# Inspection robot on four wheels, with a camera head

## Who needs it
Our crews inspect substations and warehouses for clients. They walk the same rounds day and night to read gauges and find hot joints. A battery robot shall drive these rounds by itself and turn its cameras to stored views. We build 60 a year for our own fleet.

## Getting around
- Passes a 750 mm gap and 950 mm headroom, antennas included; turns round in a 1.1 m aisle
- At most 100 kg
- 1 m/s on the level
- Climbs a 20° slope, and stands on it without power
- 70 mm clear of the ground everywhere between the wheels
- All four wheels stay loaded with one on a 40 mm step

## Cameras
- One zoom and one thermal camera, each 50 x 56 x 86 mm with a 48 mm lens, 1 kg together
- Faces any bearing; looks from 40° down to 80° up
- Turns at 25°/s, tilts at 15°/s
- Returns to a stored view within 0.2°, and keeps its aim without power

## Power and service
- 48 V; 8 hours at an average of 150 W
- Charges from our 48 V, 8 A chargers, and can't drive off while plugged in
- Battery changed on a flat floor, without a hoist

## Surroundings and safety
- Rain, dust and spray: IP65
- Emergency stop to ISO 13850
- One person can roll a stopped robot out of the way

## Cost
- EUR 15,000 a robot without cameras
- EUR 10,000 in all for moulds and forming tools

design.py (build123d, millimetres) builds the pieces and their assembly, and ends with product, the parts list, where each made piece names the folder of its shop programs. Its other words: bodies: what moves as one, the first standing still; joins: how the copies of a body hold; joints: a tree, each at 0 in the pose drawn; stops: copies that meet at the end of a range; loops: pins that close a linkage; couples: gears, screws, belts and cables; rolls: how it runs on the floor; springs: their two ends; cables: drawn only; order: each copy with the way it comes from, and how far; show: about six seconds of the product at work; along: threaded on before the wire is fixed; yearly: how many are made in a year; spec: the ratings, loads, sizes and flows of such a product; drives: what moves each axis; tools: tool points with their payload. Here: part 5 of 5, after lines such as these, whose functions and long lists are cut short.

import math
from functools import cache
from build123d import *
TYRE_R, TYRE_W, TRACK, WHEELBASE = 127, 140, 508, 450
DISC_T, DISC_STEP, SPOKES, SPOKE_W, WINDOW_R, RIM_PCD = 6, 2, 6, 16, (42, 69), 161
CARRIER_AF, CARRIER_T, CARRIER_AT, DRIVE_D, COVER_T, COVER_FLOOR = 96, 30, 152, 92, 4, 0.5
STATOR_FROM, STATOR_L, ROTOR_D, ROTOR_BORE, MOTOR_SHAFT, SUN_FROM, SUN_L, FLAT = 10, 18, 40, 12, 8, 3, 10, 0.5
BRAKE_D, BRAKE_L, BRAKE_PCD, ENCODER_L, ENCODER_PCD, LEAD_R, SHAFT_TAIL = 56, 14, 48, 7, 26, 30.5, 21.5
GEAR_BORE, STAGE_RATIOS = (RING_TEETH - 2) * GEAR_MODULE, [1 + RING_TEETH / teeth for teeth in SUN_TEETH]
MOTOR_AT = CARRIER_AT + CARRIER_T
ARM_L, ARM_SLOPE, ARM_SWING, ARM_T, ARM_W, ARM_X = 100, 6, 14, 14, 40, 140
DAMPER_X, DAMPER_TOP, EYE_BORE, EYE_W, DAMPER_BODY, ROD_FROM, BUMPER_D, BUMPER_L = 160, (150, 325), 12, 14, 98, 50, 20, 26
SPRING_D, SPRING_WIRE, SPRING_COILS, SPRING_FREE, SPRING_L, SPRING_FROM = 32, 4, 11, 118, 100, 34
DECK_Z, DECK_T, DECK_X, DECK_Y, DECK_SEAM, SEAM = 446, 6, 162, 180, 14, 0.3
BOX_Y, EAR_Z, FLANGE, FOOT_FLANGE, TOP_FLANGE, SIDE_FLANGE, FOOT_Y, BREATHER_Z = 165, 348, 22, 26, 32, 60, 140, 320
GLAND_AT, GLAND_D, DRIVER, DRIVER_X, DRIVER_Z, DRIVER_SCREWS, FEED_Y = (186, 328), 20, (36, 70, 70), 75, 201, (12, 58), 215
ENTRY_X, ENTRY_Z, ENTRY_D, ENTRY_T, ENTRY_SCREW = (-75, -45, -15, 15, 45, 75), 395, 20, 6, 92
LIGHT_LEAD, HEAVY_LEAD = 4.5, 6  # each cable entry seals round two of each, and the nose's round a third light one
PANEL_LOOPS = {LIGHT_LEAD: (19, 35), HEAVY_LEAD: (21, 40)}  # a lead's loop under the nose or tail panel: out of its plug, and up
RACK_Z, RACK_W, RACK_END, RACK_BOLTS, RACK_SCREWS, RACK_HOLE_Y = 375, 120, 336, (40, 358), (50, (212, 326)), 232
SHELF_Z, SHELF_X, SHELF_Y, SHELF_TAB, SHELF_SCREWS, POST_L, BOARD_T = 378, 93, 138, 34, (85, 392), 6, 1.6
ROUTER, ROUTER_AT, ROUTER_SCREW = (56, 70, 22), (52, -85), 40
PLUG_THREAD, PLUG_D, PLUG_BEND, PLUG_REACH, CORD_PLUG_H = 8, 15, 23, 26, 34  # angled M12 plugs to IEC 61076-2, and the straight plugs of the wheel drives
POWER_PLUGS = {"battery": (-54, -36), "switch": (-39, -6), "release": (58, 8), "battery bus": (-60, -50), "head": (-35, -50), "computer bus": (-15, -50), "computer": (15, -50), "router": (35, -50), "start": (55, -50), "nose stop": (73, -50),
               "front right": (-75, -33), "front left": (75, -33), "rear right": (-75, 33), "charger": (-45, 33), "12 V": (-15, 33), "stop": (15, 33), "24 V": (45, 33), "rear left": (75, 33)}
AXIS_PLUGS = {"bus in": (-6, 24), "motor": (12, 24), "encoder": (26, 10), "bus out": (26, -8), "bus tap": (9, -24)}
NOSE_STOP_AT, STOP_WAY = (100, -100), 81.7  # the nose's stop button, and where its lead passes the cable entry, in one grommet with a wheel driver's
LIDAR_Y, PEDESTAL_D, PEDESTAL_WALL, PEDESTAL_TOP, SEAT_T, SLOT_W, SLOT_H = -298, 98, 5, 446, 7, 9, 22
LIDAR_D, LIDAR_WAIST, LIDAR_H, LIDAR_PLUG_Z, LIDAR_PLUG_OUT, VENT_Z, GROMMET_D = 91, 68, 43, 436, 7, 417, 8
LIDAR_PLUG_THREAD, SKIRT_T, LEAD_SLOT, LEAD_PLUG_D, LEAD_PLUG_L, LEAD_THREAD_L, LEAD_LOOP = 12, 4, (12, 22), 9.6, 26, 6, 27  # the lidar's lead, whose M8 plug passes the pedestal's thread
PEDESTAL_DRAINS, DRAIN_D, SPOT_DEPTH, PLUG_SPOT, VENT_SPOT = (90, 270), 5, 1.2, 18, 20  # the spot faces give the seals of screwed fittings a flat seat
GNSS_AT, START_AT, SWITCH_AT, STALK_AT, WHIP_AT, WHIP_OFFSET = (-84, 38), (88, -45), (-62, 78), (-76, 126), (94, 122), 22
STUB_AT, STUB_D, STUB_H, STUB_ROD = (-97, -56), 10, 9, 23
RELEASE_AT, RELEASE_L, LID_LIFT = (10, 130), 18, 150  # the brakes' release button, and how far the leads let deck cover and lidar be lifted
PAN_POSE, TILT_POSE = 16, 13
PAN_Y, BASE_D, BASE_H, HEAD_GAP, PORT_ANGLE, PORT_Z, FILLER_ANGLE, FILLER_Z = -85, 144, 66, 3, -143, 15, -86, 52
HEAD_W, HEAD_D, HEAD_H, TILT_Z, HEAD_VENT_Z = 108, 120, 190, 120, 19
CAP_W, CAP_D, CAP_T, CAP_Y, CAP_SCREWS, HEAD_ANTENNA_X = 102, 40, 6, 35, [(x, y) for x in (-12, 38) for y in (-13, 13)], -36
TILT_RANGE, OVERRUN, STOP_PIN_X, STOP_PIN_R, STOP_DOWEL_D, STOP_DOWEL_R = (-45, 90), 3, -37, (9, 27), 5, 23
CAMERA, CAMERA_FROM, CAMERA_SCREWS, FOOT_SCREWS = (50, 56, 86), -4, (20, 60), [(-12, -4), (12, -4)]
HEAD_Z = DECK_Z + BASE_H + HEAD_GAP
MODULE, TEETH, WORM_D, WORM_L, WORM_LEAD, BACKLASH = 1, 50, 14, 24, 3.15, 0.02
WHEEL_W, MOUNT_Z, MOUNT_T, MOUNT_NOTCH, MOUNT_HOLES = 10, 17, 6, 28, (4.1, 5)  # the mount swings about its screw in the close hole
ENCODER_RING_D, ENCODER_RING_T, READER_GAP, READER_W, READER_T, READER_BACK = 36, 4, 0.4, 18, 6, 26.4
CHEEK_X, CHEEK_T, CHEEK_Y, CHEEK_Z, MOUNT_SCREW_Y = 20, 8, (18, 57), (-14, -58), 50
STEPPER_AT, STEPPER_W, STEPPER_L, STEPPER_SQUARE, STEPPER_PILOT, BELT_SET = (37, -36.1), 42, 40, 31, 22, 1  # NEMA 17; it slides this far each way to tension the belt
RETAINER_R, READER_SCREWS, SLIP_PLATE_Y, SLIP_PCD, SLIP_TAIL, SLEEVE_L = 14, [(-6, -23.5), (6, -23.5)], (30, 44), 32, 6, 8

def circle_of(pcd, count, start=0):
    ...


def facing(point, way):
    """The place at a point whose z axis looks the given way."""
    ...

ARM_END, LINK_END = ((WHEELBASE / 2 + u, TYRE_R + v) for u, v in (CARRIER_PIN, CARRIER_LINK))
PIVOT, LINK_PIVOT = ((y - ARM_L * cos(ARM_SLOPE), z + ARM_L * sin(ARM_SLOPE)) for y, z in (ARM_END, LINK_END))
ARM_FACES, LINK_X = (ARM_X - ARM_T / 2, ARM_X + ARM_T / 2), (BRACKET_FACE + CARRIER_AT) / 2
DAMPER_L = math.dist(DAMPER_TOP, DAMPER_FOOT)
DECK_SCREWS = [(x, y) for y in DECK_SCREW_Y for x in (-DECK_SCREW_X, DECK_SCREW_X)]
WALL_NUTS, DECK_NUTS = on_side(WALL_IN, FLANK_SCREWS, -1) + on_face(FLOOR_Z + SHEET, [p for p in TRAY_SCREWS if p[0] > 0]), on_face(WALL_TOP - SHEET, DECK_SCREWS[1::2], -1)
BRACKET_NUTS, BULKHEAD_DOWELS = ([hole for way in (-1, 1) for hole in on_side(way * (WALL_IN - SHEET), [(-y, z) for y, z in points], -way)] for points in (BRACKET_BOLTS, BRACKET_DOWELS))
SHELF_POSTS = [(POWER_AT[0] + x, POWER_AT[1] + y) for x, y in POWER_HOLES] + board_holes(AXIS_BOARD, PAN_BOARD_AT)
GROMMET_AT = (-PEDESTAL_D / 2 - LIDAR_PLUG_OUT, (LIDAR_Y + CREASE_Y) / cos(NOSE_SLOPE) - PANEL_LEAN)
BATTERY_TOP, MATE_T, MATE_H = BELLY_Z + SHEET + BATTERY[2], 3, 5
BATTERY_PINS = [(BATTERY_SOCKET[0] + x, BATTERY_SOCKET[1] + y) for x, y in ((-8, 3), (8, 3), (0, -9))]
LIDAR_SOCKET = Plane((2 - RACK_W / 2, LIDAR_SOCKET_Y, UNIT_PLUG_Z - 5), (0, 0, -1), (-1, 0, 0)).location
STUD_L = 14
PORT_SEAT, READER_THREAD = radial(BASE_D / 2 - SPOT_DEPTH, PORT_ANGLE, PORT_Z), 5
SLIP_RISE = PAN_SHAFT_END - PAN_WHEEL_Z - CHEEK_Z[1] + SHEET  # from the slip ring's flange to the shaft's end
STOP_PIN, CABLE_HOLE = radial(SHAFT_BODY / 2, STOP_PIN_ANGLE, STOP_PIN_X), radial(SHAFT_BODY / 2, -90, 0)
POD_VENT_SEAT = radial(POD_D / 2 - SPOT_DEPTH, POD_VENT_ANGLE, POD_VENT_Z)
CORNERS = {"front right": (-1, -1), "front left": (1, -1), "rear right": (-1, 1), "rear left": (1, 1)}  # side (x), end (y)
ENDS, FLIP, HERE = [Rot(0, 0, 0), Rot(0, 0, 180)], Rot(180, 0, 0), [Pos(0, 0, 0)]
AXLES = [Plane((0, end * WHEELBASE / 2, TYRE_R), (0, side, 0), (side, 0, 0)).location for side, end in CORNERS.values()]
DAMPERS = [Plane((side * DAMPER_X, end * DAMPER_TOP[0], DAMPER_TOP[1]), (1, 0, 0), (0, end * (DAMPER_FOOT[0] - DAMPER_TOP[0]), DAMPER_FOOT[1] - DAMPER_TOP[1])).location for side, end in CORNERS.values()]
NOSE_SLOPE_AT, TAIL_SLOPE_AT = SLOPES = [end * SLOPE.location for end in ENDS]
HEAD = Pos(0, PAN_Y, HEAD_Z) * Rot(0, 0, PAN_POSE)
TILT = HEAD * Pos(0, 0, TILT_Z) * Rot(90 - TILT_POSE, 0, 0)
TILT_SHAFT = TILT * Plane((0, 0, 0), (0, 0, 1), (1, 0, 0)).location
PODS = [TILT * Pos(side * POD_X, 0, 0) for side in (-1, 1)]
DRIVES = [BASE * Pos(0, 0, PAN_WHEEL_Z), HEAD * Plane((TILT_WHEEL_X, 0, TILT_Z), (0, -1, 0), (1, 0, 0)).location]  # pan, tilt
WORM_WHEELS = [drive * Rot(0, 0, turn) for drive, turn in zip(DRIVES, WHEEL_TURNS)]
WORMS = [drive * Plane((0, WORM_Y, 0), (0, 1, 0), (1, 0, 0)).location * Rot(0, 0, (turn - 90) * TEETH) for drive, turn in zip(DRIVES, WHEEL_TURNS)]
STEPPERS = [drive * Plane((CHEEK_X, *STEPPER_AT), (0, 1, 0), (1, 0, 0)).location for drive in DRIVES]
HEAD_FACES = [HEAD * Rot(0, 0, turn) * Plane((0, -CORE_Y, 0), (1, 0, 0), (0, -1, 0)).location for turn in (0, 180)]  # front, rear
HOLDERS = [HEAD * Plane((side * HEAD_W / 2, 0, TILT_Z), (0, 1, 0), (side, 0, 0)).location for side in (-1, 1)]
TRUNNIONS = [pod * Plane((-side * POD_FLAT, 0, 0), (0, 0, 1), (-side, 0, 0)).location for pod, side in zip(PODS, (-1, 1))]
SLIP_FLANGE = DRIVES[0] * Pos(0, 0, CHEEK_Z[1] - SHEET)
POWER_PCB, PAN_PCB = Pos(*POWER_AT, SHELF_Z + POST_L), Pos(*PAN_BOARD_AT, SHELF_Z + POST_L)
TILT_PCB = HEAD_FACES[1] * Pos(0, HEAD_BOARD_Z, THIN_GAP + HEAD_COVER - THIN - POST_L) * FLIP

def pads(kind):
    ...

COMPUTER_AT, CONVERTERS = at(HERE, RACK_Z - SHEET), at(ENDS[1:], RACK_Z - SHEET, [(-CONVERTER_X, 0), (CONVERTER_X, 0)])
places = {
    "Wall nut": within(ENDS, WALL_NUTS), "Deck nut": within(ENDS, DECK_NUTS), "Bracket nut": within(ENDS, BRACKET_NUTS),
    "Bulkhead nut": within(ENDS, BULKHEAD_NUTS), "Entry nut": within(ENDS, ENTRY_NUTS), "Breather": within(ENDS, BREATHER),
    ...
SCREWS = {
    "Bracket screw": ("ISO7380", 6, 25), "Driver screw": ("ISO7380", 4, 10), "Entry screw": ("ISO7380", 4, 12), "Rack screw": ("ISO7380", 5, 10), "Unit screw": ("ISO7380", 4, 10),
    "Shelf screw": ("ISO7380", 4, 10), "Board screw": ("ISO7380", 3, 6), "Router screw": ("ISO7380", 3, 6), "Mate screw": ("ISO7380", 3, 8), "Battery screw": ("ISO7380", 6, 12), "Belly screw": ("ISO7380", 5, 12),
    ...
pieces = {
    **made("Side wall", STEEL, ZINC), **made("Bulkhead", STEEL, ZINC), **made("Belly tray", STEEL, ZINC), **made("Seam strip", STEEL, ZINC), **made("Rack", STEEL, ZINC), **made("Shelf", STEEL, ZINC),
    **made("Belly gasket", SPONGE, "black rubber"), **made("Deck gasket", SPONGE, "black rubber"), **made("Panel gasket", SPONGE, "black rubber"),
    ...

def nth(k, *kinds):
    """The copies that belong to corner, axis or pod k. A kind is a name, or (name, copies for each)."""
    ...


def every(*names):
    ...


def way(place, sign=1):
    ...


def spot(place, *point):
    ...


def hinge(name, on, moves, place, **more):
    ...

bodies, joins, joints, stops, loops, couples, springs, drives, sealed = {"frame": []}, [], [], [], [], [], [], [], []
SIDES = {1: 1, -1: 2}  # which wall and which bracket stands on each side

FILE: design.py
for k, (corner, (side, end)) in enumerate(CORNERS.items()):
    def one(name, i=0, each=1):
        return f"{name}-{k * each + i + 1}"

    def across_at(x, point, sense=1):
        return facing((side * x, end * point[0], point[1]), (sense, 0, 0))

    arm, link, carrier, wheel, stage, rotor, damper, rod = (f"{corner} {part}" for part in ("arm", "link", "carrier", "wheel", "first stage", "rotor", "damper", "damper rod"))
    bracket, bushes = f"Arm bracket-{SIDES[side]}", nth(k, ("Pivot bush", 4))
    bodies[arm] = [*nth(k, "Swing arm", "Damper sleeve", "Damper foot screw"), *bushes[:2], *nth(k, ("Pivot washer", 4))[1::2], *[one(name, 1, 2) for name in ("Pivot pin", "Pivot screw", "Pin screw", "Damper washer")]]
    bodies[link] = nth(k, "Reaction link", ("Link bush", 4))
    bodies[carrier] = [*nth(k, "Drive carrier", "Drive cover", ("Cover screw", 4), ("Drive O-ring", 2), "Motor socket", "Motor plug", "Motor housing", "Stator", ("Motor bearing outer", 2),
                            "Brake", ("Brake screw", 3), "Motor encoder", ("Encoder screw", 2), "End shield", "Ring gear", "Hub housing", ("Case screw", 4), ("Hub bearing outer", 2), "Hub seal"),
                       *bushes[2:], *[one(name, 1, 2) for name in ("Link sleeve", "Link washer", "Link screw")]]
    bodies[wheel] = nth(k, "Axle", ("Hub bearing inner", 2), "Bearing spacer", "Locknut", "Planet carrier", "Rim", "Wheel disc", "Tyre", ("Rim screw", SPOKES), ("Wheel screw", 4))
    bodies[stage], bodies[rotor] = nth(k, "First carrier"), nth(k, "Motor shaft", "Rotor", ("Motor bearing inner", 2), "Brake disc", "Encoder magnet", "Sun gear")
    bodies[damper], bodies[rod] = nth(k, "Damper body", "Spring"), nth(k, "Damper rod", "Bumper")  # the spring lies between the two
    joins += [[one("Pivot pin", 0, 2), bracket, "press"], [one("Pivot pin", 1, 2), one("Swing arm"), "press"], *[[dowel, bracket, "press"] for dowel in nth(k, ("Bracket dowel", 2))],
              *[[bush, one("Swing arm"), "press"] for bush in bushes[:2]], *[[bush, one("Drive carrier"), "press"] for bush in bushes[2:]],
              *[[bush, one("Reaction link"), "press"] for bush in nth(k, ("Link bush", 4))],
              [one("Stator"), one("Motor housing"), "glue"], [one("Rotor"), one("Motor shaft"), "glue"], [one("Encoder magnet"), one("Motor shaft"), "glue"], [one("Sun gear"), one("Motor shaft"), "glue"],
              [one("Motor bearing outer", 0, 2), one("Motor housing"), "press"], [one("Hub seal"), one("Hub housing"), "press"],
              *[[race, one("Motor shaft"), "press"] for race in nth(k, ("Motor bearing inner", 2))], *[[race, one("Hub housing"), "press"] for race in nth(k, ("Hub bearing outer", 2))],
              *[[race, one("Axle"), "press"] for race in nth(k, ("Hub bearing inner", 2))],
              [one("Tyre"), one("Rim"), "press"]]  # it is stretched on, and the disc clamps its bead
    case = nth(k, "Motor housing", "End shield", "Ring gear", "Hub housing")
    sealed += [*zip(case, case[1:]), [one("Shelf screw"), f"Side wall-{SIDES[side]}"], [one("Battery screw"), "Belly tray-1"]]
    axle = across_at(TRACK / 2, (WHEELBASE / 2, TYRE_R))
    joints += [hinge(arm, "frame", arm, across_at(ARM_X, PIVOT, end), range=[-ARM_SWING, ARM_SWING]), hinge(link, "frame", link, across_at(LINK_X, LINK_PIVOT, end)),
               hinge(carrier, arm, carrier, across_at(CARRIER_AT + CARRIER_T / 2, ARM_END, end)),
               *[hinge(body, carrier, body, axle) for body in (wheel, stage, rotor)], hinge(damper, "frame", damper, facing(DAMPERS[k].position, (1, 0, 0))),
               {"name": rod, "type": "slide", "on": damper, "moves": rod, "at": spot(DAMPERS[k], 0, 0, SPRING_L), "axis": way(DAMPERS[k])}]
    stops += [{"joint": arm, "at": ARM_SWING, "between": [one("Damper body"), one("Damper rod")]}, {"joint": arm, "at": -ARM_SWING, "between": [one("Swing arm"), one("Buffer")]}]
    loops += [{"between": [link, carrier], "at": spot(across_at(LINK_X, LINK_END)), "axis": [1, 0, 0]}, {"between": [rod, arm], "at": spot(DAMPERS[k], 0, 0, DAMPER_L), "axis": [1, 0, 0]}]
    couples += [{"follows": stage, "drive": wheel, "ratio": STAGE_RATIOS[1], "between": nth(k, "First carrier", "Planet carrier"), "unit": True},
                {"follows": rotor, "drive": stage, "ratio": STAGE_RATIOS[0], "between": nth(k, "Sun gear", "First carrier"), "unit": True}]
    springs += [{"copy": one("Spring"), "from": [damper, spot(DAMPERS[k], 0, 0, SPRING_FROM)], "to": [rod, spot(DAMPERS[k], 0, 0, SPRING_FROM + SPRING_L)]}]
    drives += [{"joint": wheel, "by": [one("Stator"), one("Rotor")], "rated": 22, "peak": 44, "speed": 600, "brake": True}]  # the motor's torque, 30 times, less a tenth

joints += [hinge("pan", "frame", "head", HEAD, range=[-180 - PAN_POSE, 180 - PAN_POSE]),
           hinge("tilt", "head", "pods", TILT_SHAFT * FLIP, range=[limit - TILT_POSE for limit in TILT_RANGE])]  # the stop pin meets a dowel a little beyond each end
TILT_DRIVE = nth(1, "Worm mount", ("Worm bearing outer", 2), ("Worm shim", 2), "Retainer", ("Retainer screw", 2), "Stepper", ("Stepper screw", 4), "Belt", "Read head", ("Read head screw", 2))
WHEEL_SET = ("Worm wheel", "Key", "Wheel collar", "Encoder ring")
bodies["head"] = [*nth(0, "Pan shaft", *WHEEL_SET, ("Pan bearing inner", 2), "Slip rotor", "Slip sleeve", "Head housing", ("Head gasket", 2), "Front cover", "Rear cover", "Head vent", "Head cap", "Receiver",
                       "Receiver whip", "Whip ball", ("Bearing holder", 2), ("Head bearing outer", 2), ("Stop dowel", 2), ("Tilt seal", 2), ("Head post", 4), "Flange O-ring", ("Holder O-ring", 2)),
                  "Bearing spacer-5", "Locknut-5", "Stud O-ring-4", "Axis board-2", *every("Board screw")[-4:], *TILT_DRIVE,
                  *every("Head spacer", "Flange screw", "Holder screw", "Head cover screw", "Head cap screw", "Tilt mount screw")]
bodies["pods"] = ["Tilt shaft-1", *nth(1, *WHEEL_SET), *nth(0, "Shaft grommet", "Tilt shim", "Stop pin", "Pod right", "Pod left", "Pod vent", "Zoom camera", "Thermal camera", ("Window gasket", 4),
                  *[(name, 2) for name in ("Head bearing inner", "Trunnion", "Pod rail", "Pod pad", "Pod rib", "Bezel", "Window", "Window ring", "Pod cap", "Pod O-ring", "Bezel O-ring", "Lens O-ring",
                                           "Shank O-ring", "Camera bracket")]),
                  "Flange O-ring-2", "Flange O-ring-3", *every("Tilt set screw", "Trunnion screw", "Rail screw", "Pad screw", "Pod cap screw", "Foot screw", "Camera screw")]
for k, (axis, on, speed, sense) in enumerate((("pan", "frame", 30, 1), ("tilt", "head", 20, -1))):
    worm, rotor = f"{axis} worm", f"{axis} rotor"
    bodies[worm], bodies[rotor] = nth(k, "Worm", ("Worm bearing inner", 2), "Worm pulley", "Worm pulley screw"), nth(k, "Stepper rotor", "Motor pulley", "Motor pulley screw")
    joints += [hinge(worm, on, worm, WORMS[k]), hinge(rotor, on, rotor, STEPPERS[k])]
    couples += [{"follows": worm, "drive": axis, "ratio": sense * TEETH, "between": nth(k, "Worm", "Worm wheel")},
                {"follows": rotor, "drive": worm, "between": nth(k, "Motor pulley", "Worm pulley"), "belt": f"Belt-{k + 1}"}]
    drives += [{"joint": axis, "by": nth(k, "Stepper", "Stepper rotor"), "rated": 4, "peak": 8, "speed": speed}]
    joins += [[*nth(k, "Encoder ring", "Wheel collar"), "glue"], *[[race, f"Worm-{k + 1}", "press"] for race in nth(k, ("Worm bearing inner", 2))],
              [f"Pan bearing outer-{k + 1}", "Pan base-1", "press"], [f"Head bearing outer-{k + 1}", f"Bearing holder-{k + 1}", "press"], [f"Stop dowel-{k + 1}", "Bearing holder-1", "press"],
              [f"Head bearing inner-{k + 1}", "Tilt shaft-1", "press"], [f"Tilt seal-{k + 1}", f"Bearing holder-{k + 1}", "press"],
              *[[insert, f"Nose-{k + 1}", "press"] for insert in nth(k, ("Panel insert", 4))],  # they are set with heat
              *[[seal, f"Bulkhead-{k + 1}", "glue"] for seal in nth(k, "Seam seal right", "Seam seal left")]]
    sealed += [nth(k, "Arm bracket", "Side wall"), *[[screw, f"Bulkhead-{k + 1}"] for screw in nth(k, ("Driver screw", 4))], [f"Pan mount screw-{k + 1}", "Pan base-1"], [f"Tilt mount screw-{k + 1}", "Head housing-1"],
               *[[screw, ("Pod right-1", "Pod left-1")[k]] for screw in nth(k, ("Trunnion screw", 4), ("Rail screw", 2), ("Pad screw", 4))]]
joins += [["Pan seal-1", "Pan base-1", "press"], ["Slip sleeve-1", "Pan shaft-1", "press"], ["Slip sleeve-1", "Slip rotor-1", "press"], ["Drain plug-1", "Belly tray-1", "snap"], ["Shaft grommet-1", "Tilt shaft-1", "press"],
          ["Panel grommet-1", "Nose panel-1", "snap"], ["Stop pin-1", "Tilt shaft-1", "press"], *[[name, "Tilt shaft-1", "glue"] for name in nth(1, "Worm wheel", "Wheel collar")]]  # retaining compound leaves the key no play

# Nuts and posts clinch themselves: the sheet flows into the groove of their shank
CLINCHED = {**{f"Side wall-{k + 1}": nth(k, ("Wall nut", len(WALL_NUTS)), ("Deck nut", len(DECK_NUTS))) for k in range(2)},
            **{f"Bulkhead-{k + 1}": nth(k, ("Bulkhead nut", 3), ("Bracket nut", len(BRACKET_NUTS)), ("Entry nut", 2)) for k in range(2)},
            "Seam strip-1": every("Strip nut"), "Shelf-1": every("Shelf nut", "Router nut", "Mate nut") + nth(0, ("Shelf post", len(SHELF_POSTS))), "Rear cover-1": nth(0, ("Head post", 4))}
joins += [[nut, sheet, "press"] for sheet, nuts in CLINCHED.items() for nut in nuts]

# Screws or a clinch hold these; what lies between is a sealant that lets go again: on flat faces, and on each screw, nut and post in a sealed wall
sealed += [["Head cap-1", "Head housing-1"], *[[screw, "Head housing-1"] for screw in every("Flange screw")],
           *[[nut, sheet] for sheet, nuts in CLINCHED.items() if sheet != "Shelf-1" for nut in nuts]]
joins += [[*pair, "glue"] for pair in sealed]
# All other screws and the locknuts go in with threadlocker, and reducers, worms and lip seals are greased


# ---------------------------------------------------------------- order of assembly
ABOVE, BELOW, FRONT, REAR = [0, 0, 1], [0, 0, -1], [0, -1, 0], [0, 1, 0]


def put(names, direction=None, travel=0):
    return {"put": [names] if isinstance(names, str) else names, **({"from": direction, "travel": travel} if direction else {})}


def group(name, *steps):
    return {"group": name, "steps": [step for some in steps for step in (some if isinstance(some, list) else [some])]}


def fasten(name, k=0, each=None, start=0, then=None):
    """Screws, nuts, spacers and plugs go in along their axes; those that point the same way in one step. Then: how they get there inside the frame."""
    each, steps = each or len(places[name]), {}
    for i in range(start + k * each, start + (k + 1) * each):
        steps.setdefault(tuple(way(places[name][i])), []).append(f"{name}-{i + 1}")
    travel = SCREWS[name][2] + 2 if name in SCREWS else 10 if "plug" in name else 6
    return [{"put": names, "path": [[travel * v for v in direction], then]} if then else put(names, list(direction), travel) for direction, names in steps.items()]


def bearing(kind, n):
    return [f"{kind} bearing inner-{n}", f"{kind} bearing outer-{n}"]

def corner_steps(k):
    n, out, back, bushes, washers = k + 1, way(AXLES[k]), way(AXLES[k], -1), nth(k, ("Pivot bush", 4)), nth(k, ("Pivot washer", 4))
    return [
        group(f"hub {n}", put(f"Hub housing-{n}"), put(bearing("Hub", 2 * n), out, 30), put(f"Bearing spacer-{n}", back, 35), put(bearing("Hub", 2 * n - 1), back, 30), put(f"Hub seal-{n}", out, 12),
              put(f"Axle-{n}", out, 70), put(f"Locknut-{n}", back, 30)),
        group(f"rotor {n}", put(f"Motor shaft-{n}"), put(f"Rotor-{n}", back, 50), put(bearing("Motor", 2 * n), out, 28)),
        group(f"cover {n}", put(f"Drive cover-{n}"), put(f"Drive O-ring-{2 * n - 1}", out, 8)),
        group(f"arm {n}", put(f"Swing arm-{n}"), put(bushes[0], out, 20), put(bushes[1], back, 20), put(f"Pivot pin-{2 * n}", out, 15), put(washers[3], back, 10), fasten("Pin screw", 2 * k + 1, 1)),
        group(f"carrier {n}", put(f"Drive carrier-{n}"), put(bushes[2], out, 20), put(bushes[3], back, 20)),
        group(f"link {n}", put(f"Reaction link-{n}"), put(nth(2 * k, ("Link bush", 2)), out, 10), put(nth(2 * k + 1, ("Link bush", 2)), back, 10)),
        group(f"drive {n}", put(f"Motor housing-{n}"), put(bearing("Motor", 2 * n - 1), out, 45), put(f"Stator-{n}", out, 35), put(f"@rotor {n}", out, 62), put(f"End shield-{n}", out, 30),
              put(nth(k, "Ring gear", "Sun gear", "First carrier", "Planet carrier"), out, 20), put(f"@hub {n}", out, 22), fasten("Case screw", k, 4),
              put(nth(k, "Brake", "Brake disc"), back, 20), fasten("Brake screw", k, 3), put(f"Encoder magnet-{n}", back, 8), put(f"Motor encoder-{n}", back, 8), fasten("Encoder screw", k, 2),
              put(f"Drive O-ring-{2 * n}", back, 32), put(f"@carrier {n}", back, 34), put(f"Motor socket-{n}", ABOVE, 12), put(f"@cover {n}", back, 10), fasten("Cover screw", k, 4),
              put(f"@arm {n}", back, 40), put(washers[1], out, 10), fasten("Pivot screw", 2 * k + 1, 1),
              put(f"Link sleeve-{2 * n}", back, 10), put(f"@link {n}", back, 20), put(f"Link washer-{2 * n}", back, 10), fasten("Link screw", 2 * k + 1, 1)),
        put(f"Link sleeve-{2 * n - 1}", out, 20), put(f"@drive {n}", out, 60), put([washers[0], f"Link washer-{2 * n - 1}"], out, 20), *fasten("Pivot screw", 2 * k, 1), *fasten("Link screw", 2 * k, 1),
        put(f"Buffer post-{n}", out, 70), put(f"Buffer-{n}", out, 50), put(f"Buffer washer-{n}", out, 20), *fasten("Buffer screw", k, 1),
        put([f"Damper post-{n}", f"Damper sleeve-{n}"], out, 70), put(nth(k, "Damper body", "Damper rod", "Spring", "Bumper"), out, 50), put(nth(k, ("Damper washer", 2)), out, 20),
        *fasten("Damper top screw", k, 1), *fasten("Damper foot screw", k, 1), put(f"Motor plug-{n}", ABOVE, 12)]


def side_steps(side):
    """A wall with its bracket, whose dowels stand through it."""
    n, out, back = SIDES[side], [side, 0, 0], [-side, 0, 0]
    corners = [k for k, (x, _) in enumerate(CORNERS.values()) if x == side]
    return [
        group(f"bracket {n}", put(f"Arm bracket-{n}"),
              *[[put(nth(k, ("Bracket dowel", 2)), back, 15), put(f"Pivot pin-{2 * k + 1}", out, 35), put(f"Pivot washer-{4 * k + 3}", back, 10), *fasten("Pin screw", 2 * k, 1)] for k in corners]),
        group(f"wall {n}", put(f"Side wall-{n}"), fasten("Wall nut", n - 1, len(WALL_NUTS)), fasten("Deck nut", n - 1, len(DECK_NUTS)), put(f"@bracket {n}", out, 15))]


def worm_drive_steps(k, name):
    n, along = k + 1, way(WORMS[k])
    return [
        group(f"worm {n}", put(f"Worm-{n}"), put(bearing("Worm", 2 * n - 1), way(WORMS[k], -1), 10), put(bearing("Worm", 2 * n), along, 25)),
        group(name, put(f"Worm mount-{n}"), put(f"@worm {n}", along, 60), put(nth(k, ("Worm shim", 2)), along, 20), put(f"Retainer-{n}", along, 20), fasten("Retainer screw", k, 2),
              put(nth(k, "Stepper", "Stepper rotor"), way(WORMS[k], -1), 75), fasten("Stepper screw", k, 4), put(nth(k, "Worm pulley", "Motor pulley"), along, 16),
              fasten("Worm pulley screw", k, 1), fasten("Motor pulley screw", k, 1), {"put": [f"Belt-{n}"], "in_place": "wound"})]  # the endless belt goes on with the stepper slid in


def pod_steps(k, shell, camera):
    n, ahead, behind, inside, outside = k + 1, way(TILT), way(TILT, -1), way(TRUNNIONS[k]), way(TRUNNIONS[k], -1)
    return [
        group(f"bezel {n}", put(f"Bezel-{n}"), put(f"Window gasket-{2 * n - 1}", ahead, 15), put(f"Window-{n}", ahead, 15), put(f"Window gasket-{2 * n}", ahead, 10), put(f"Window ring-{n}", ahead, 10),
              put([f"Bezel O-ring-{n}", f"Lens O-ring-{n}"], behind, 15)),
        group(f"camera {n}", put(f"Pod cap-{n}"), put(f"Pod O-ring-{n}", ahead, 8), put(f"Camera bracket-{n}", ahead, 10), fasten("Foot screw", k, 2), put(camera, way(pads("rail")[k]), 50), fasten("Camera screw", k, 2)),
        group(f"pod {n}", put(shell), put(f"Flange O-ring-{n + 1}", inside, 8), put(f"Trunnion-{n}", inside, 10), fasten("Trunnion screw", k, 4), put(f"Shank O-ring-{n}", inside, 45),
              put(f"Pod rail-{n}", way(pads("rail")[k]), 10), fasten("Rail screw", k, 2),
              put(nth(k, "Pod pad", "Pod rib"), outside, 10), fasten("Pad screw", k, 4), put(f"@bezel {n}", ahead, 15))]


def path(names, frame, *moves):
    """Comes in by several straight moves, given in a frame from its place outward."""
    return {"put": [names], "path": [[round(v, 3) for v in (frame * Pos(*move)).position - frame.position] for move in moves]}


RIGHTWARD, LEFTWARD = way(HOLDERS[0]), way(HOLDERS[1])
order = [
    *side_steps(1), *side_steps(-1),
    *[group(f"bulkhead {k + 1}", put(f"Bulkhead-{k + 1}"), fasten("Bulkhead nut", k, 3), fasten("Bracket nut", k, len(BRACKET_NUTS)), fasten("Entry nut", k, 2), fasten("Breather", k, 1)) for k in range(2)],
    put("@bulkhead 1"), put("@wall 1", [1, 0, 0], 50), put("@bulkhead 2", [-1, 0, 0], 220), put("@wall 2", [-1, 0, 0], 50), *fasten("Bracket screw"),
    {"put": nth(0, ("Seam seal right", 2), ("Seam seal left", 2)), "in_place": "poured"},  # it is laid in with a gun
    *[step for k, axle in enumerate(AXLES) for step in (put(nth(k, ("Nose post", 2)), way(axle), 12), put(nth(k, ("Post nut", 2)), way(axle, -1), 9))],
    *[step for k, axle in enumerate(AXLES) for step in (put(f"Gland-{k + 1}", way(axle), 12), put(f"Gland nut-{k + 1}", way(axle, -1), 10))],
    put(nth(0, ("Wheel driver", 4)), BELOW, 110), *fasten("Driver screw", 0, 4, then=[0, 50, 260]), *fasten("Driver screw", 1, 4, then=[0, -50, 260]), put(nth(0, ("Driver plug", 8)), ABOVE, 10),
    put(["Nose cable entry-1", "Rack-1"], FRONT, 90), put(["Cable entry-1", "Rack-2"], REAR, 90), *fasten("Entry screw"), *fasten("Rack screw"),
    put("Computer-1", FRONT, 135), put(nth(0, ("Converter", 2)), REAR, 135), *fasten("Unit screw"), *fasten("Unit plug"),
    *[step for k in range(len(CORNERS)) for step in corner_steps(k)],
    group("shelf", put("Shelf-1"), fasten("Shelf nut"), fasten("Router nut"), fasten("Mate nut"), put(nth(0, ("Shelf post", len(SHELF_POSTS))), BELOW, 12),
          put(["Power board-1", "Axis board-1", "Router-1", "Battery plug-1"], ABOVE, 35), fasten("Board screw", 0, len(SHELF_POSTS)), fasten("Router screw"), fasten("Mate screw")),
    put("@shelf", ABOVE, 70), *fasten("Shelf screw"),
    group("belly", put("Belly tray-1"), put("Drain plug-1", BELOW, 10), put("Belly gasket-1", ABOVE, 70), fasten("Belly spacer"), put("Battery-1", ABOVE, 70), fasten("Battery screw")),
    put("@belly", BELOW, 320), *fasten("Belly screw"),
    *[group(name, put(f"Nose-{k + 1}"), put(nth(k, ("Panel insert", 4)), way(SLOPES[k]), 12), put(f"Panel gasket-{k + 1}", ABOVE, 8), fasten("Panel spacer", k, 4)) for k, name in enumerate(("nose", "tail"))],
    put("@nose", FRONT, 180), put("@tail", REAR, 180), *fasten("Nose screw"),
    put(every("Flank post")[:4], [1, 0, 0], 10), put(every("Flank post")[4:], [-1, 0, 0], 10), put("Flank-1", [1, 0, 0], 100), put("Flank-2", [-1, 0, 0], 100), *fasten("Flank screw"),
    group("nose panel", put("Nose panel-1"), put("Switch O-ring-4", way(NOSE_SLOPE_AT), 5), put("Stop button-2", way(NOSE_SLOPE_AT), 36), put("Panel nut-4", way(NOSE_SLOPE_AT, -1), 36),
          fasten("Panel plug", 2, 1)),
    put("@nose panel", ABOVE, 80), put("Panel grommet-1", way(NOSE_SLOPE_AT), 6), put("Pedestal-1", ABOVE, 80), *fasten("Pedestal screw"),
    put("Lidar plug-1", [-1, 0, 0], 8), put("Pedestal vent-1", [1, 0, 0], 8),
    # The lead comes up out of the open pedestal, and is plugged into the lidar while that is held above it
    group("lidar", put("Lidar seat-1"), put("Lidar-1", ABOVE, 10), fasten("Lidar screw"), put("Lead plug-1", BELOW, 40)),
    put("@lidar", ABOVE, LID_LIFT), *fasten("Seat screw"),
    group("service panel", put("Tail panel-1"), put(["Switch O-ring-2", "Switch O-ring-3"], way(TAIL_SLOPE_AT), 5), put(["Stop button-1", "Charge socket-1"], way(TAIL_SLOPE_AT), 36),
          put(["Panel nut-2", "Panel nut-3"], way(TAIL_SLOPE_AT, -1), 36), fasten("Panel plug", 0, 2)),
    put("@service panel", ABOVE, 80), *fasten("Panel screw"),
    *worm_drive_steps(0, "pan drive"), *worm_drive_steps(1, "tilt drive"), *pod_steps(0, "Pod right-1", "Zoom camera-1"), *pod_steps(1, "Pod left-1", "Thermal camera-1"),
    *[group(f"collar {k + 1}", put(f"Wheel collar-{k + 1}"), put(f"Encoder ring-{k + 1}", way(DRIVES[k]), 15)) for k in range(2)],
    *[group(f"holder {k + 1}", put(f"Bearing holder-{k + 1}"), put(bearing("Head", k + 1), way(HOLDERS[k], -1), 10), put(f"Tilt seal-{k + 1}", way(HOLDERS[k]), 8), put(f"Holder O-ring-{k + 1}", way(HOLDERS[k], -1), 12),
            [put("Read head-2", RIGHTWARD, 10), *fasten("Read head screw", 1, 2)] if k else put(nth(0, ("Stop dowel", 2)), LEFTWARD, 10)) for k in range(2)],
    group("tilt shaft", put("Tilt shaft-1"), put("Stop pin-1", way(TILT_SHAFT * STOP_PIN), 10), put("Shaft grommet-1", way(TILT_SHAFT * CABLE_HOLE), 10), put("Tilt shim-1", LEFTWARD, 45),
          put("Key-2", way(TILT), 5), put("Worm wheel-2", LEFTWARD, 45), put("@collar 2", LEFTWARD, 35), put("@holder 2", LEFTWARD, 30)),
    group("rear cover", put("Rear cover-1"), put(nth(0, ("Head post", 4)), way(HEAD_FACES[1]), 12), put("Axis board-2", way(TILT_PCB), 10), fasten("Board screw", 0, 4, len(SHELF_POSTS))),
    group("head", put("Head housing-1"), put("Flange O-ring-1", BELOW, 10), put("Head cap-1", ABOVE, 10), fasten("Head cap screw"), put("Stud O-ring-4", ABOVE, 5), put(nth(0, "Receiver", "Receiver whip", "Whip ball"), ABOVE, 10)),
    group("slip ring", put("Slip plate-1"), put(["Slip ring-1", "Slip rotor-1"], BELOW, 50), fasten("Slip ring screw"), put("Slip sleeve-1", ABOVE, 12)),
    group("seam strip", put("Seam strip-1"), fasten("Strip nut")),
    group("pan unit", put("Pan base-1"), put(bearing("Pan", 1), BELOW, 55), put("Bearing spacer-5", ABOVE, 22), put(bearing("Pan", 2), ABOVE, 17), put("Pan seal-1", ABOVE, 8),
          put("Read head-1", BELOW, 40), fasten("Read head screw", 0, 2), put("Pan shaft-1", ABOVE, 70), put("@collar 1", BELOW, 40), path("Key-1", WORM_WHEELS[0], (4, 0, 0), (0, 0, -30)),
          put("Worm wheel-1", BELOW, 30), put("Locknut-5", BELOW, 20), path("@pan drive", DRIVES[0], (0, 3, 0), (0, 0, -50)), fasten("Pan mount screw"),
          put("Port plug-1", way(PORT_SEAT), 8), fasten("Earth screw"), put("@slip ring", BELOW, 60), fasten("Slip plate screw"),
          put("Base O-ring-1", BELOW, 55), put("Head bridge-1", BELOW, 55), fasten("Base screw"), put(["Button O-ring-1", "Stub O-ring-1"], ABOVE, 5), put(["Start button-1", "Start knob-1"], ABOVE, 30),
          put("Stub antenna-1", ABOVE, 18), put("Deck gasket-1", BELOW, 50), put(every("Deck spacer")[-2:], BELOW, 6), put("@seam strip", BELOW, 40), fasten("Deck screw", 0, 2, len(DECK_SCREWS))),
    # The pan unit's leads are long enough to be plugged in while it is held above the frame
    *fasten("Deck spacer", 0, len(DECK_SCREWS)), put("@pan unit", ABOVE, 60),
    group("deck cover", put("Deck cover-1"), put(["Switch O-ring-1", "Button O-ring-2", *nth(0, ("Stud O-ring", 3))], ABOVE, 5), put(["Main switch-1", "Release button-1", "Stalk antenna-1"], ABOVE, 35),
          put(["GNSS base-1", "GNSS cap-1"], ABOVE, 18), put(["Whip foot-1", "Whip-1"], ABOVE, 18), put(["Panel nut-1", *nth(0, ("Antenna nut", 3))], BELOW, 30)),
    # The deck cover's leads are plugged in while it is held up, and lie down in loops over the power board
    put("@deck cover", ABOVE, LID_LIFT), *fasten("Deck screw", 0, len(DECK_SCREWS)),
    # The head is built up open, on the slip ring's leads: those of the cameras go out through shaft and trunnions, and are plugged in at the pods' backs
    put("@head", ABOVE, 10), *fasten("Flange screw"), put("@tilt shaft", LEFTWARD, 120), put("@holder 1", RIGHTWARD, 30), *fasten("Holder screw"),
    path("@tilt drive", DRIVES[1], (0, 10, 0), (0, 0, -4), (100, 0, 0)), *fasten("Tilt mount screw"), put("@pod 1", RIGHTWARD, 55), put("@pod 2", LEFTWARD, 55), *fasten("Tilt set screw"),
    put("@camera 1", way(TILT, -1), 215), put("@camera 2", way(TILT, -1), 215), *fasten("Pod cap screw"),
    put("Head gasket-1", way(HEAD_FACES[0]), 70), put("Head gasket-2", way(HEAD_FACES[1]), 70), *fasten("Head spacer"), put("Front cover-1", way(HEAD_FACES[0]), 70), put("@rear cover", way(HEAD_FACES[1]), 80),
    *fasten("Head cover screw"), put("Head vent-1", way(HEAD_FACES[0]), 8), put("Pod vent-1", way(PODS[1] * POD_VENT_SEAT), 8),
    *[step for k, axle in enumerate(AXLES) for step in (
        group(f"wheel {k + 1}", put(f"Rim-{k + 1}"), put(f"Tyre-{k + 1}", way(axle), 140), put(f"Wheel disc-{k + 1}", way(axle), 15), fasten("Rim screw", k, SPOKES)),
        put(f"@wheel {k + 1}", way(axle), 145), *fasten("Wheel screw", k, 4))],
]


# ---------------------------------------------------------------- cables
def lead(d, finish, body, *corners):
    """A cable along straight runs, with bends of 3.2 diameters at its corners. A body's name among them takes over from there."""
    points, owners = [], []
    for corner in corners:
        if isinstance(corner, str):
            body = corner
        else:
            points.append(Vector(*corner))
            owners.append(body)
    ways = [(b - a).normalized() for a, b in zip(points, points[1:])]
    through = [(owners[0], points[0], ways[0])]
    for owner, corner, into, out in zip(owners[1:], points[1:], ways, ways[1:]):
        turn, r = math.radians(into.get_angle(out)) / 2, 3.2 * d
        if turn < 0.01:
            through.append((owner, corner, into))
            continue
        middle = [(owner, corner + (out - into).normalized() * (r / math.cos(turn) - r), (into + out).normalized())] if turn > 0.45 else []
        through += [(owner, corner - into * r * math.tan(turn), into), *middle, (owner, corner + out * r * math.tan(turn), out)]
    through.append((owners[-1], points[-1], ways[-1]))
    return {"d": d, "finish": finish, "through": [[owner, [round(v, 2) for v in point], [round(v, 4) for v in heading]] for owner, point, heading in through]}


def run(frame, *points):
    return [spot(frame, *point) for point in points]


def plug(name, rise, shift=0):
    """From a socket of the power board straight up to a height."""
    x, y = POWER_PLUGS[name]
    return run(POWER_PCB, (x, y + shift, BOARD_T), (x, y + shift, rise - SHELF_Z - POST_L))


def axis_plug(pcb, name, rise):
    return run(pcb, (*AXIS_PLUGS[name], BOARD_T), (*AXIS_PLUGS[name], rise))


def to_entry(x, end, high):
    """From above the shelf down to the level of the cable entries."""
    return [(x, end * (BOX_Y - 33), high), (x, end * (BOX_Y - 12), ENTRY_Z)]


def to_unit(x, end):
    """Into the angled plug of what hangs under the rack."""
    return [(x, end * (RACK_HOLE_Y - PLUG_REACH), ENTRY_Z)]


def to_panel(x, k, out, up):
    """Over the tail's rack, and in a loop that lets the panel be lifted, into the plug of stop button or charge socket."""
    start, bend, high = run(places["Panel plug"][k], (0, PLUG_REACH, PLUG_BEND), (0, PLUG_REACH + out, PLUG_BEND), (0, PLUG_REACH + out, PLUG_BEND - up))
    return [(x, 250, ENTRY_Z), (x, *high[1:]), high, bend, start]


RED, BLUE, GREY, SHEATH, ORANGE = "#b3201a plastic", "#1f4fa3 plastic", "grey plastic", "black rubber", "#d9701a plastic"
HIGH, LOW, RELEASE_Z, SWITCH_Z, COAX_Z = 411, 409, DECK_Z - RELEASE_L - 10, DECK_Z - 22, DECK_Z - STUD_L + 1
XT60_PIN, SWITCH_LOOP, RELEASE_LOOP = 3.6, (64, 112), (92, 40)
PINS = [(*pin, SHELF_Z + MATE_H) for pin in BATTERY_PINS]
DRIVER_TOP, ROUTER_TOP, FEED_PLUG = DRIVER_Z + DRIVER[2] + CORD_PLUG_H, SHELF_Z + ROUTER[2], CARRIER_AF / 2 + CORD_PLUG_H
ROUTER_FRONT, ROUTER_BACK = ROUTER_AT[1] - ROUTER[1] / 2, ROUTER_AT[1] + ROUTER[1] / 2
SLIP_TOP, SLIP_FOOT = SLIP_RISE + SLEEVE_L - (HEAD_Z - SLIP_FLANGE.position.Z), SLIP_FLANGE.position.Z - SLIP_TAIL
READER_LEAD = ((ENCODER_RING_D / 2 + READER_GAP + READER_BACK) / -2, MOUNT_Z - READER_T / 2)


def corner_cables(k, corner, side, end):
    carrier, x, socket, middle = f"{corner} carrier", side * DRIVER_X, CARRIER_AF / 2 - 7, CARRIER_AT + CARRIER_T / 2
    return [
        lead(7, SHEATH, "frame", *plug(corner, HIGH), *to_entry(x, end, HIGH), (x, end * FEED_Y, ENTRY_Z), (x, end * FEED_Y, DRIVER_TOP)),
        lead(7, SHEATH, "frame", (x, end * GLAND_AT[0], DRIVER_TOP), (x, end * GLAND_AT[0], GLAND_AT[1]), (side * DAMPER_X, end * GLAND_AT[0], GLAND_AT[1]), (side * DAMPER_X, end * 262, 292),
             carrier, *run(AXLES[k], (0, FEED_PLUG + 32, middle), (0, FEED_PLUG, middle))),
        *[lead(1.7, ORANGE, carrier, *run(AXLES[k], (u, socket, middle + v), (u, LEAD_R + v, middle + v), (u, LEAD_R + v, MOTOR_AT + STATOR_FROM))) for u, v in circle_of(2.1, 3, 90)],
        *[lead(1.2, finish, carrier, *run(AXLES[k], (u, socket, middle), (u, BRAKE_D / 2 - 0.4, middle))) for u, finish in ((-4.5, RED), (4.5, SHEATH))],
        lead(2, GREY, carrier, *run(AXLES[k], (-2, socket, middle - 5), (-2, 38, middle - 5), (-2, 33, middle - 7), (-2, 20, middle - 7)))]


def camera_cable(pod, side):
    """Up the pan shaft, in a loop over the tilt shaft, and through a trunnion to the camera's back."""
    x = side * 2.3
    return lead(4, BLUE, "head", *run(HEAD, (x, 1.5, SLIP_TOP), (x, 1.5, 40), (x, 27, 56), (x, 27, 100), (x, 46, 128), (x, 46, 172)),
                "pods", *run(TILT, (x, 52, 0), (x, 0, 0)), *run(pod, (-side * 28, 0, 0), (-side * 28, 0, -45), (0, 0, -45), (0, 0, CAMERA_FROM - 8)))


def lidar_lead():
    """Through the slot in the seat's skirt, and once round the pedestal's floor: that slack lets the lidar be lifted and unplugged."""
    r, low = LEAD_LOOP, RACK_Z + 17
    return lead(4, BLUE, "frame", *run(Pos(0, LIDAR_Y), (SPOT_DEPTH + 3.5 - PEDESTAL_D / 2, 0, LIDAR_PLUG_Z), (-r, 0, LIDAR_PLUG_Z), (-r, 0, low),
                                       *[(x, y, low) for x, y in ((-r, r), (r, r), (r, -r), (0, -r), (0, 0))], (0, 0, PEDESTAL_TOP + SEAT_T - LEAD_PLUG_L)))


def nose_stop_lead():
    """Past the router, through the cable entry beside a wheel driver's lead, and in a loop that lets the nose panel be lifted."""
    lane, level, (out, up) = 87, 400.5, PANEL_LOOPS[LIGHT_LEAD]
    return lead(LIGHT_LEAD, GREY, "frame", *plug("nose stop", level), (lane, -30, level), (lane, 33 - BOX_Y, level), (STOP_WAY, 12 - BOX_Y, ENTRY_Z), (STOP_WAY, -265, ENTRY_Z),
                *run(places["Panel plug"][2], (0, PLUG_REACH + out, PLUG_BEND - up), (0, PLUG_REACH + out, PLUG_BEND), (0, PLUG_REACH, PLUG_BEND)))


def switch_lead(side):
    """Both lie side by side in a service loop under the deck cover, and end in one plug."""
    socket, x, apart = plug("switch", SWITCH_Z, -side * XT60_PIN), SWITCH_AT[0] - side * 4, side * XT60_PIN
    far, back = SWITCH_LOOP[0] + apart, SWITCH_LOOP[1] + apart
    return lead(5, RED, "frame", *socket, *[(*point, SWITCH_Z) for point in ((far, socket[0][1]), (far, back), (x, back), (x, SWITCH_AT[1] + 10.2))])


def antenna_lead(stud_at, side, *loop):
    """From the socket in a stud, in a service loop under the deck cover, and under the deck's seam to the router; it is on the router before the pan unit goes on."""
    end = (loop[-1][0], ROUTER_BACK - 10)
    return lead(3, SHEATH, "frame", *[(*point, COAX_Z) for point in ((stud_at[0] + side[0], stud_at[1] + side[1]), *loop, end)], (*end, ROUTER_TOP))


def drive_cables(k, body, pcb, motor_way, reader_way):
    return [lead(3, ORANGE, body, spot(DRIVES[k], CHEEK_X - STEPPER_L, STEPPER_AT[0] - 12, STEPPER_AT[1] - 9), *motor_way, *axis_plug(pcb, "motor", 21)[::-1]),
            lead(2, GREY, body, *run(DRIVES[k], (-READER_W / 2, *READER_LEAD), (-38, *READER_LEAD)), *reader_way, *axis_plug(pcb, "encoder", 19)[::-1])]


# Rails
#   48 V      battery (60 A) > power board, fuse 40 A > main switch > power board. It feeds both converters (fuses 5 A) and the stop loop (fuse 2 A).
#   Charger   (8 A) charge socket > fuse 10 A > blocking relay > the battery's side of the main switch: it charges with the switch off, and nothing else is live then.
#       Its plug joins the socket's pilot contact to minus. Only that closes the blocking relay, so the bare pins are dead; and it opens the stop loop, so the robot can't drive off on its lead.
#       From the socket to the board run 2 x 1 mm2 and the pilot's pair, on a T-coded M12 plug (IEC 61076-2-111, 12 A).
#   48 V drive    behind two DC contactors in series (80 V, 40 A, each breaks the peak alone), one on each contact of the stop buttons, which lie in series. 26 A rated, 52 A peak.
#       Their coils hang on the battery. At the start button a controller on the power board looks for a welded contact, charges the drivers through a resistor, closes both, and only then gives the enable.
#   24 V 5 A  left converter > power board (fuse 3 A, and a relay that drops with the contactors) > pan board > slip ring (two ways a pole) > tilt board > receiver; it takes 2 A.
#   12 V 8 A  right converter > power board > computer (3 A with the lidar's PoE, fuse 5 A) and router (2 A with the cameras' PoE, fuse 3 A).
#       The converter's lead is 4 x 0.75 mm2, and the computer's is screened, with two cores of 0.34 mm2 a pole; both have T-coded M12 plugs.
#   5 V 0.5 A made on the power board for its controller, and on each axis board and in each wheel driver for the encoders.
# Loads and inputs
#   Wheel motors (6.5 A, 13 A peak), brakes (0.13 A) and the encoders that commutate them: a wheel driver each (16 A peak; fuse 15 A), fed by 2 x 1.5 mm2 with CAN, enable and brake release.
#       One hybrid cable runs from the driver through a gland to the socket on the carrier, and leads from there to stator, brake and encoder.
#       Either stop button takes away the enable too, so the brakes fall shut even while the motors feed the rail.
#       The release button lies behind the stop buttons. While it is held, it drops the contactors and feeds the brakes (0.5 A); let go, they fall shut.
#   Pan and tilt steppers (1.5 A) and their read heads: an axis board each (two bridges of 3.6 A peak), on RS-485 from the computer.
#   Cameras: PoE from the router, through slip ring, pan shaft, tilt shaft and trunnions. Lidar: PoE from the computer. Antennas: coax to the router.
#   Stop buttons (two break contacts each), start button, release button and pilot contact: power board. Battery's protection board and thermistor: CAN. There is no fan.
cables = [
    lead(5, RED, "frame", PINS[0], (*PINS[0][:2], HIGH + 6), *plug("battery", HIGH + 6, XT60_PIN)[::-1]),
    lead(5, SHEATH, "frame", PINS[1], (*PINS[1][:2], HIGH), *plug("battery", HIGH, -XT60_PIN)[::-1]),
    lead(3, GREY, "frame", PINS[2], (*PINS[2][:2], LOW - 4), *plug("battery bus", LOW - 4)[::-1]),
    switch_lead(-1), switch_lead(1),
    lead(3, GREY, "frame", *plug("release", RELEASE_Z), *[(*point, RELEASE_Z) for point in ((POWER_PLUGS["release"][0], RELEASE_LOOP[1]), RELEASE_LOOP, (RELEASE_LOOP[0], RELEASE_AT[1]), RELEASE_AT)],
         (*RELEASE_AT, DECK_Z - RELEASE_L)),
    *[cable for k, (corner, (side, end)) in enumerate(CORNERS.items()) for cable in corner_cables(k, corner, side, end)],
    *[lead(d, SHEATH, "frame", *plug(name, LOW), *to_entry(POWER_PLUGS[name][0], 1, LOW), *to_unit(POWER_PLUGS[name][0], 1)) for name, d in (("12 V", HEAVY_LEAD), ("24 V", LIGHT_LEAD))],
    *[lead(d, finish, "frame", *plug(name, LOW), *to_entry(POWER_PLUGS[name][0], 1, LOW), *to_panel(POWER_PLUGS[name][0], k, *PANEL_LOOPS[d]))
      for k, (name, d, finish) in enumerate((("stop", LIGHT_LEAD, GREY), ("charger", HEAVY_LEAD, SHEATH)))],
    lead(3, GREY, "frame", *plug("start", LOW - 4), (*START_AT, LOW - 4), (*START_AT, DECK_Z - 26)),
    nose_stop_lead(),
    *[lead(d, finish, "frame", *plug(name, LOW), (POWER_PLUGS[name][0], -8, LOW), (POWER_PLUGS[name][0], -32, ENTRY_Z - 2), (POWER_PLUGS[name][0], 25 - BOX_Y, ENTRY_Z), *to_unit(POWER_PLUGS[name][0], -1))
      for name, d, finish in (("computer", HEAVY_LEAD, SHEATH), ("computer bus", LIGHT_LEAD, GREY))],
    lead(3.5, SHEATH, "frame", *plug("router", LOW), (POWER_PLUGS["router"][0], -4, LOW), (POWER_PLUGS["router"][0], -28, ENTRY_Z - 4), (POWER_PLUGS["router"][0], ROUTER_BACK, ENTRY_Z - 4)),
    lead(HEAVY_LEAD, BLUE, "frame", (ENTRY_X[4], ROUTER_FRONT, ENTRY_Z), *to_unit(ENTRY_X[4], -1)),
    lead(LIGHT_LEAD, GREY, "frame", *axis_plug(PAN_PCB, "bus tap", LOW - SHELF_Z - POST_L), to_entry(ENTRY_X[1], -1, LOW)[1], *to_unit(ENTRY_X[1], -1)),
    lead(4.5, SHEATH, "frame", (GROMMET_AT[0], LIDAR_Y, LIDAR_PLUG_Z - 9), (GROMMET_AT[0], LIDAR_Y, 388),
         *run(COMPUTER_AT[0] * LIDAR_SOCKET, (-35, PLUG_REACH + 37, PLUG_BEND), (0, PLUG_REACH + 37, PLUG_BEND), (0, PLUG_REACH, PLUG_BEND))),
    lidar_lead(),
    antenna_lead(GNSS_AT, (6, 0), (-30, GNSS_AT[1]), (-30, 99), (52, 99)),
    antenna_lead(STALK_AT, (-6, 0), (-98, STALK_AT[1]), (-98, 106), (59, 106)),
    antenna_lead(WHIP_AT, (0, 6), (WHIP_AT[0], 138), (26, 138), (26, 114), (66, 114)),
    lead(2, SHEATH, "frame", (STUB_AT[0], STUB_AT[1] + 2.5, COAX_Z), (STUB_AT[0], -14, COAX_Z), (0, -14, COAX_Z), (40, -14, COAX_Z - 5), (73, -14, COAX_Z - 5), (73, ROUTER_BACK - 10, COAX_Z - 5), (73, ROUTER_BACK - 10, ROUTER_TOP)),
    lead(3.5, SHEATH, "frame", *plug("head", LOW), *axis_plug(PAN_PCB, "bus in", LOW - SHELF_Z - POST_L)[::-1]),
    *drive_cables(0, "frame", PAN_PCB, [(-88, -60, 420), (-88, -140, 420), (-54, -140, 420), (-54, -90, 420), (-42, -68, 420)],
                  [(-38, PAN_Y + READER_LEAD[0], 428), (-38, -150, 428), (-92, -150, 428), (-92, -82, 428), (-28, -82, 428)]),
    lead(3.5, SHEATH, "frame", *axis_plug(PAN_PCB, "bus out", 32), (-28, -148, 416), (0, -148, 416), (0, -148, SLIP_FOOT - 12), (0, PAN_Y - 6, SLIP_FOOT - 12), (0, PAN_Y - 6, SLIP_FOOT)),
    *[lead(4, BLUE, "frame", (x, PAN_Y + 2, SLIP_FOOT), (x, PAN_Y + 2, SLIP_FOOT - 13), (x, y, SLIP_FOOT - 13), (lane, y, SLIP_FOOT - 13), (lane, ROUTER_BACK, SLIP_FOOT - 13)) for x, y, lane in ((3, -5, 62), (-3, 2, 70))],
    lead(3.5, SHEATH, "head", *run(HEAD, (0, -2.2, SLIP_TOP), (0, -2.2, 2), (8, -6, 34)), *axis_plug(TILT_PCB, "bus in", 21)[::-1]),
    *drive_cables(1, "head", TILT_PCB, run(HEAD, (-20, 31, 95)), run(HEAD, (39, 38, 26), (-26, 18, 26), (-26, 18, 48))),
    lead(3.5, GREY, "head", *axis_plug(TILT_PCB, "bus tap", 18), *run(HEAD, (-9, 34, 115), (HEAD_ANTENNA_X, CAP_Y, 160), (HEAD_ANTENNA_X, CAP_Y, HEAD_H))),
    *[camera_cable(pod, side) for pod, side in zip(PODS, (-1, 1))],
]

product = {
    "name": "Four-wheeled inspection robot", "yearly": 60,
    "pieces": pieces, "bodies": bodies, "joins": joins, "joints": joints, "stops": stops, "loops": loops, "couples": couples, "springs": springs, "drives": drives, "cables": cables, "order": order,
    "rolls": {"along": [0, -1, 0], "wheels": [[f"{corner} wheel", f"Tyre-{k + 1}"] for k, corner in enumerate(CORNERS)]},
    "tools": [{"on": "Zoom camera-1", "at": spot(PODS[0], 0, 0, CAMERA_FROM + CAMERA[2] / 2), "payload_kg": 1}],
    "show": [{"move": {"roll": 500}, "seconds": 1.5}, {"move": {"pan": -110, "tilt": 35}, "seconds": 1.2}, {"move": {"pan": 80, "tilt": -38}, "seconds": 1.8},
             {"move": {"pan": 0, "tilt": 0, "roll": 900}, "seconds": 1.5}],
    "spec": {"grams": 80000, "volts": 48, "watts": 150, "run_hours": 8, "ip": 65},
}
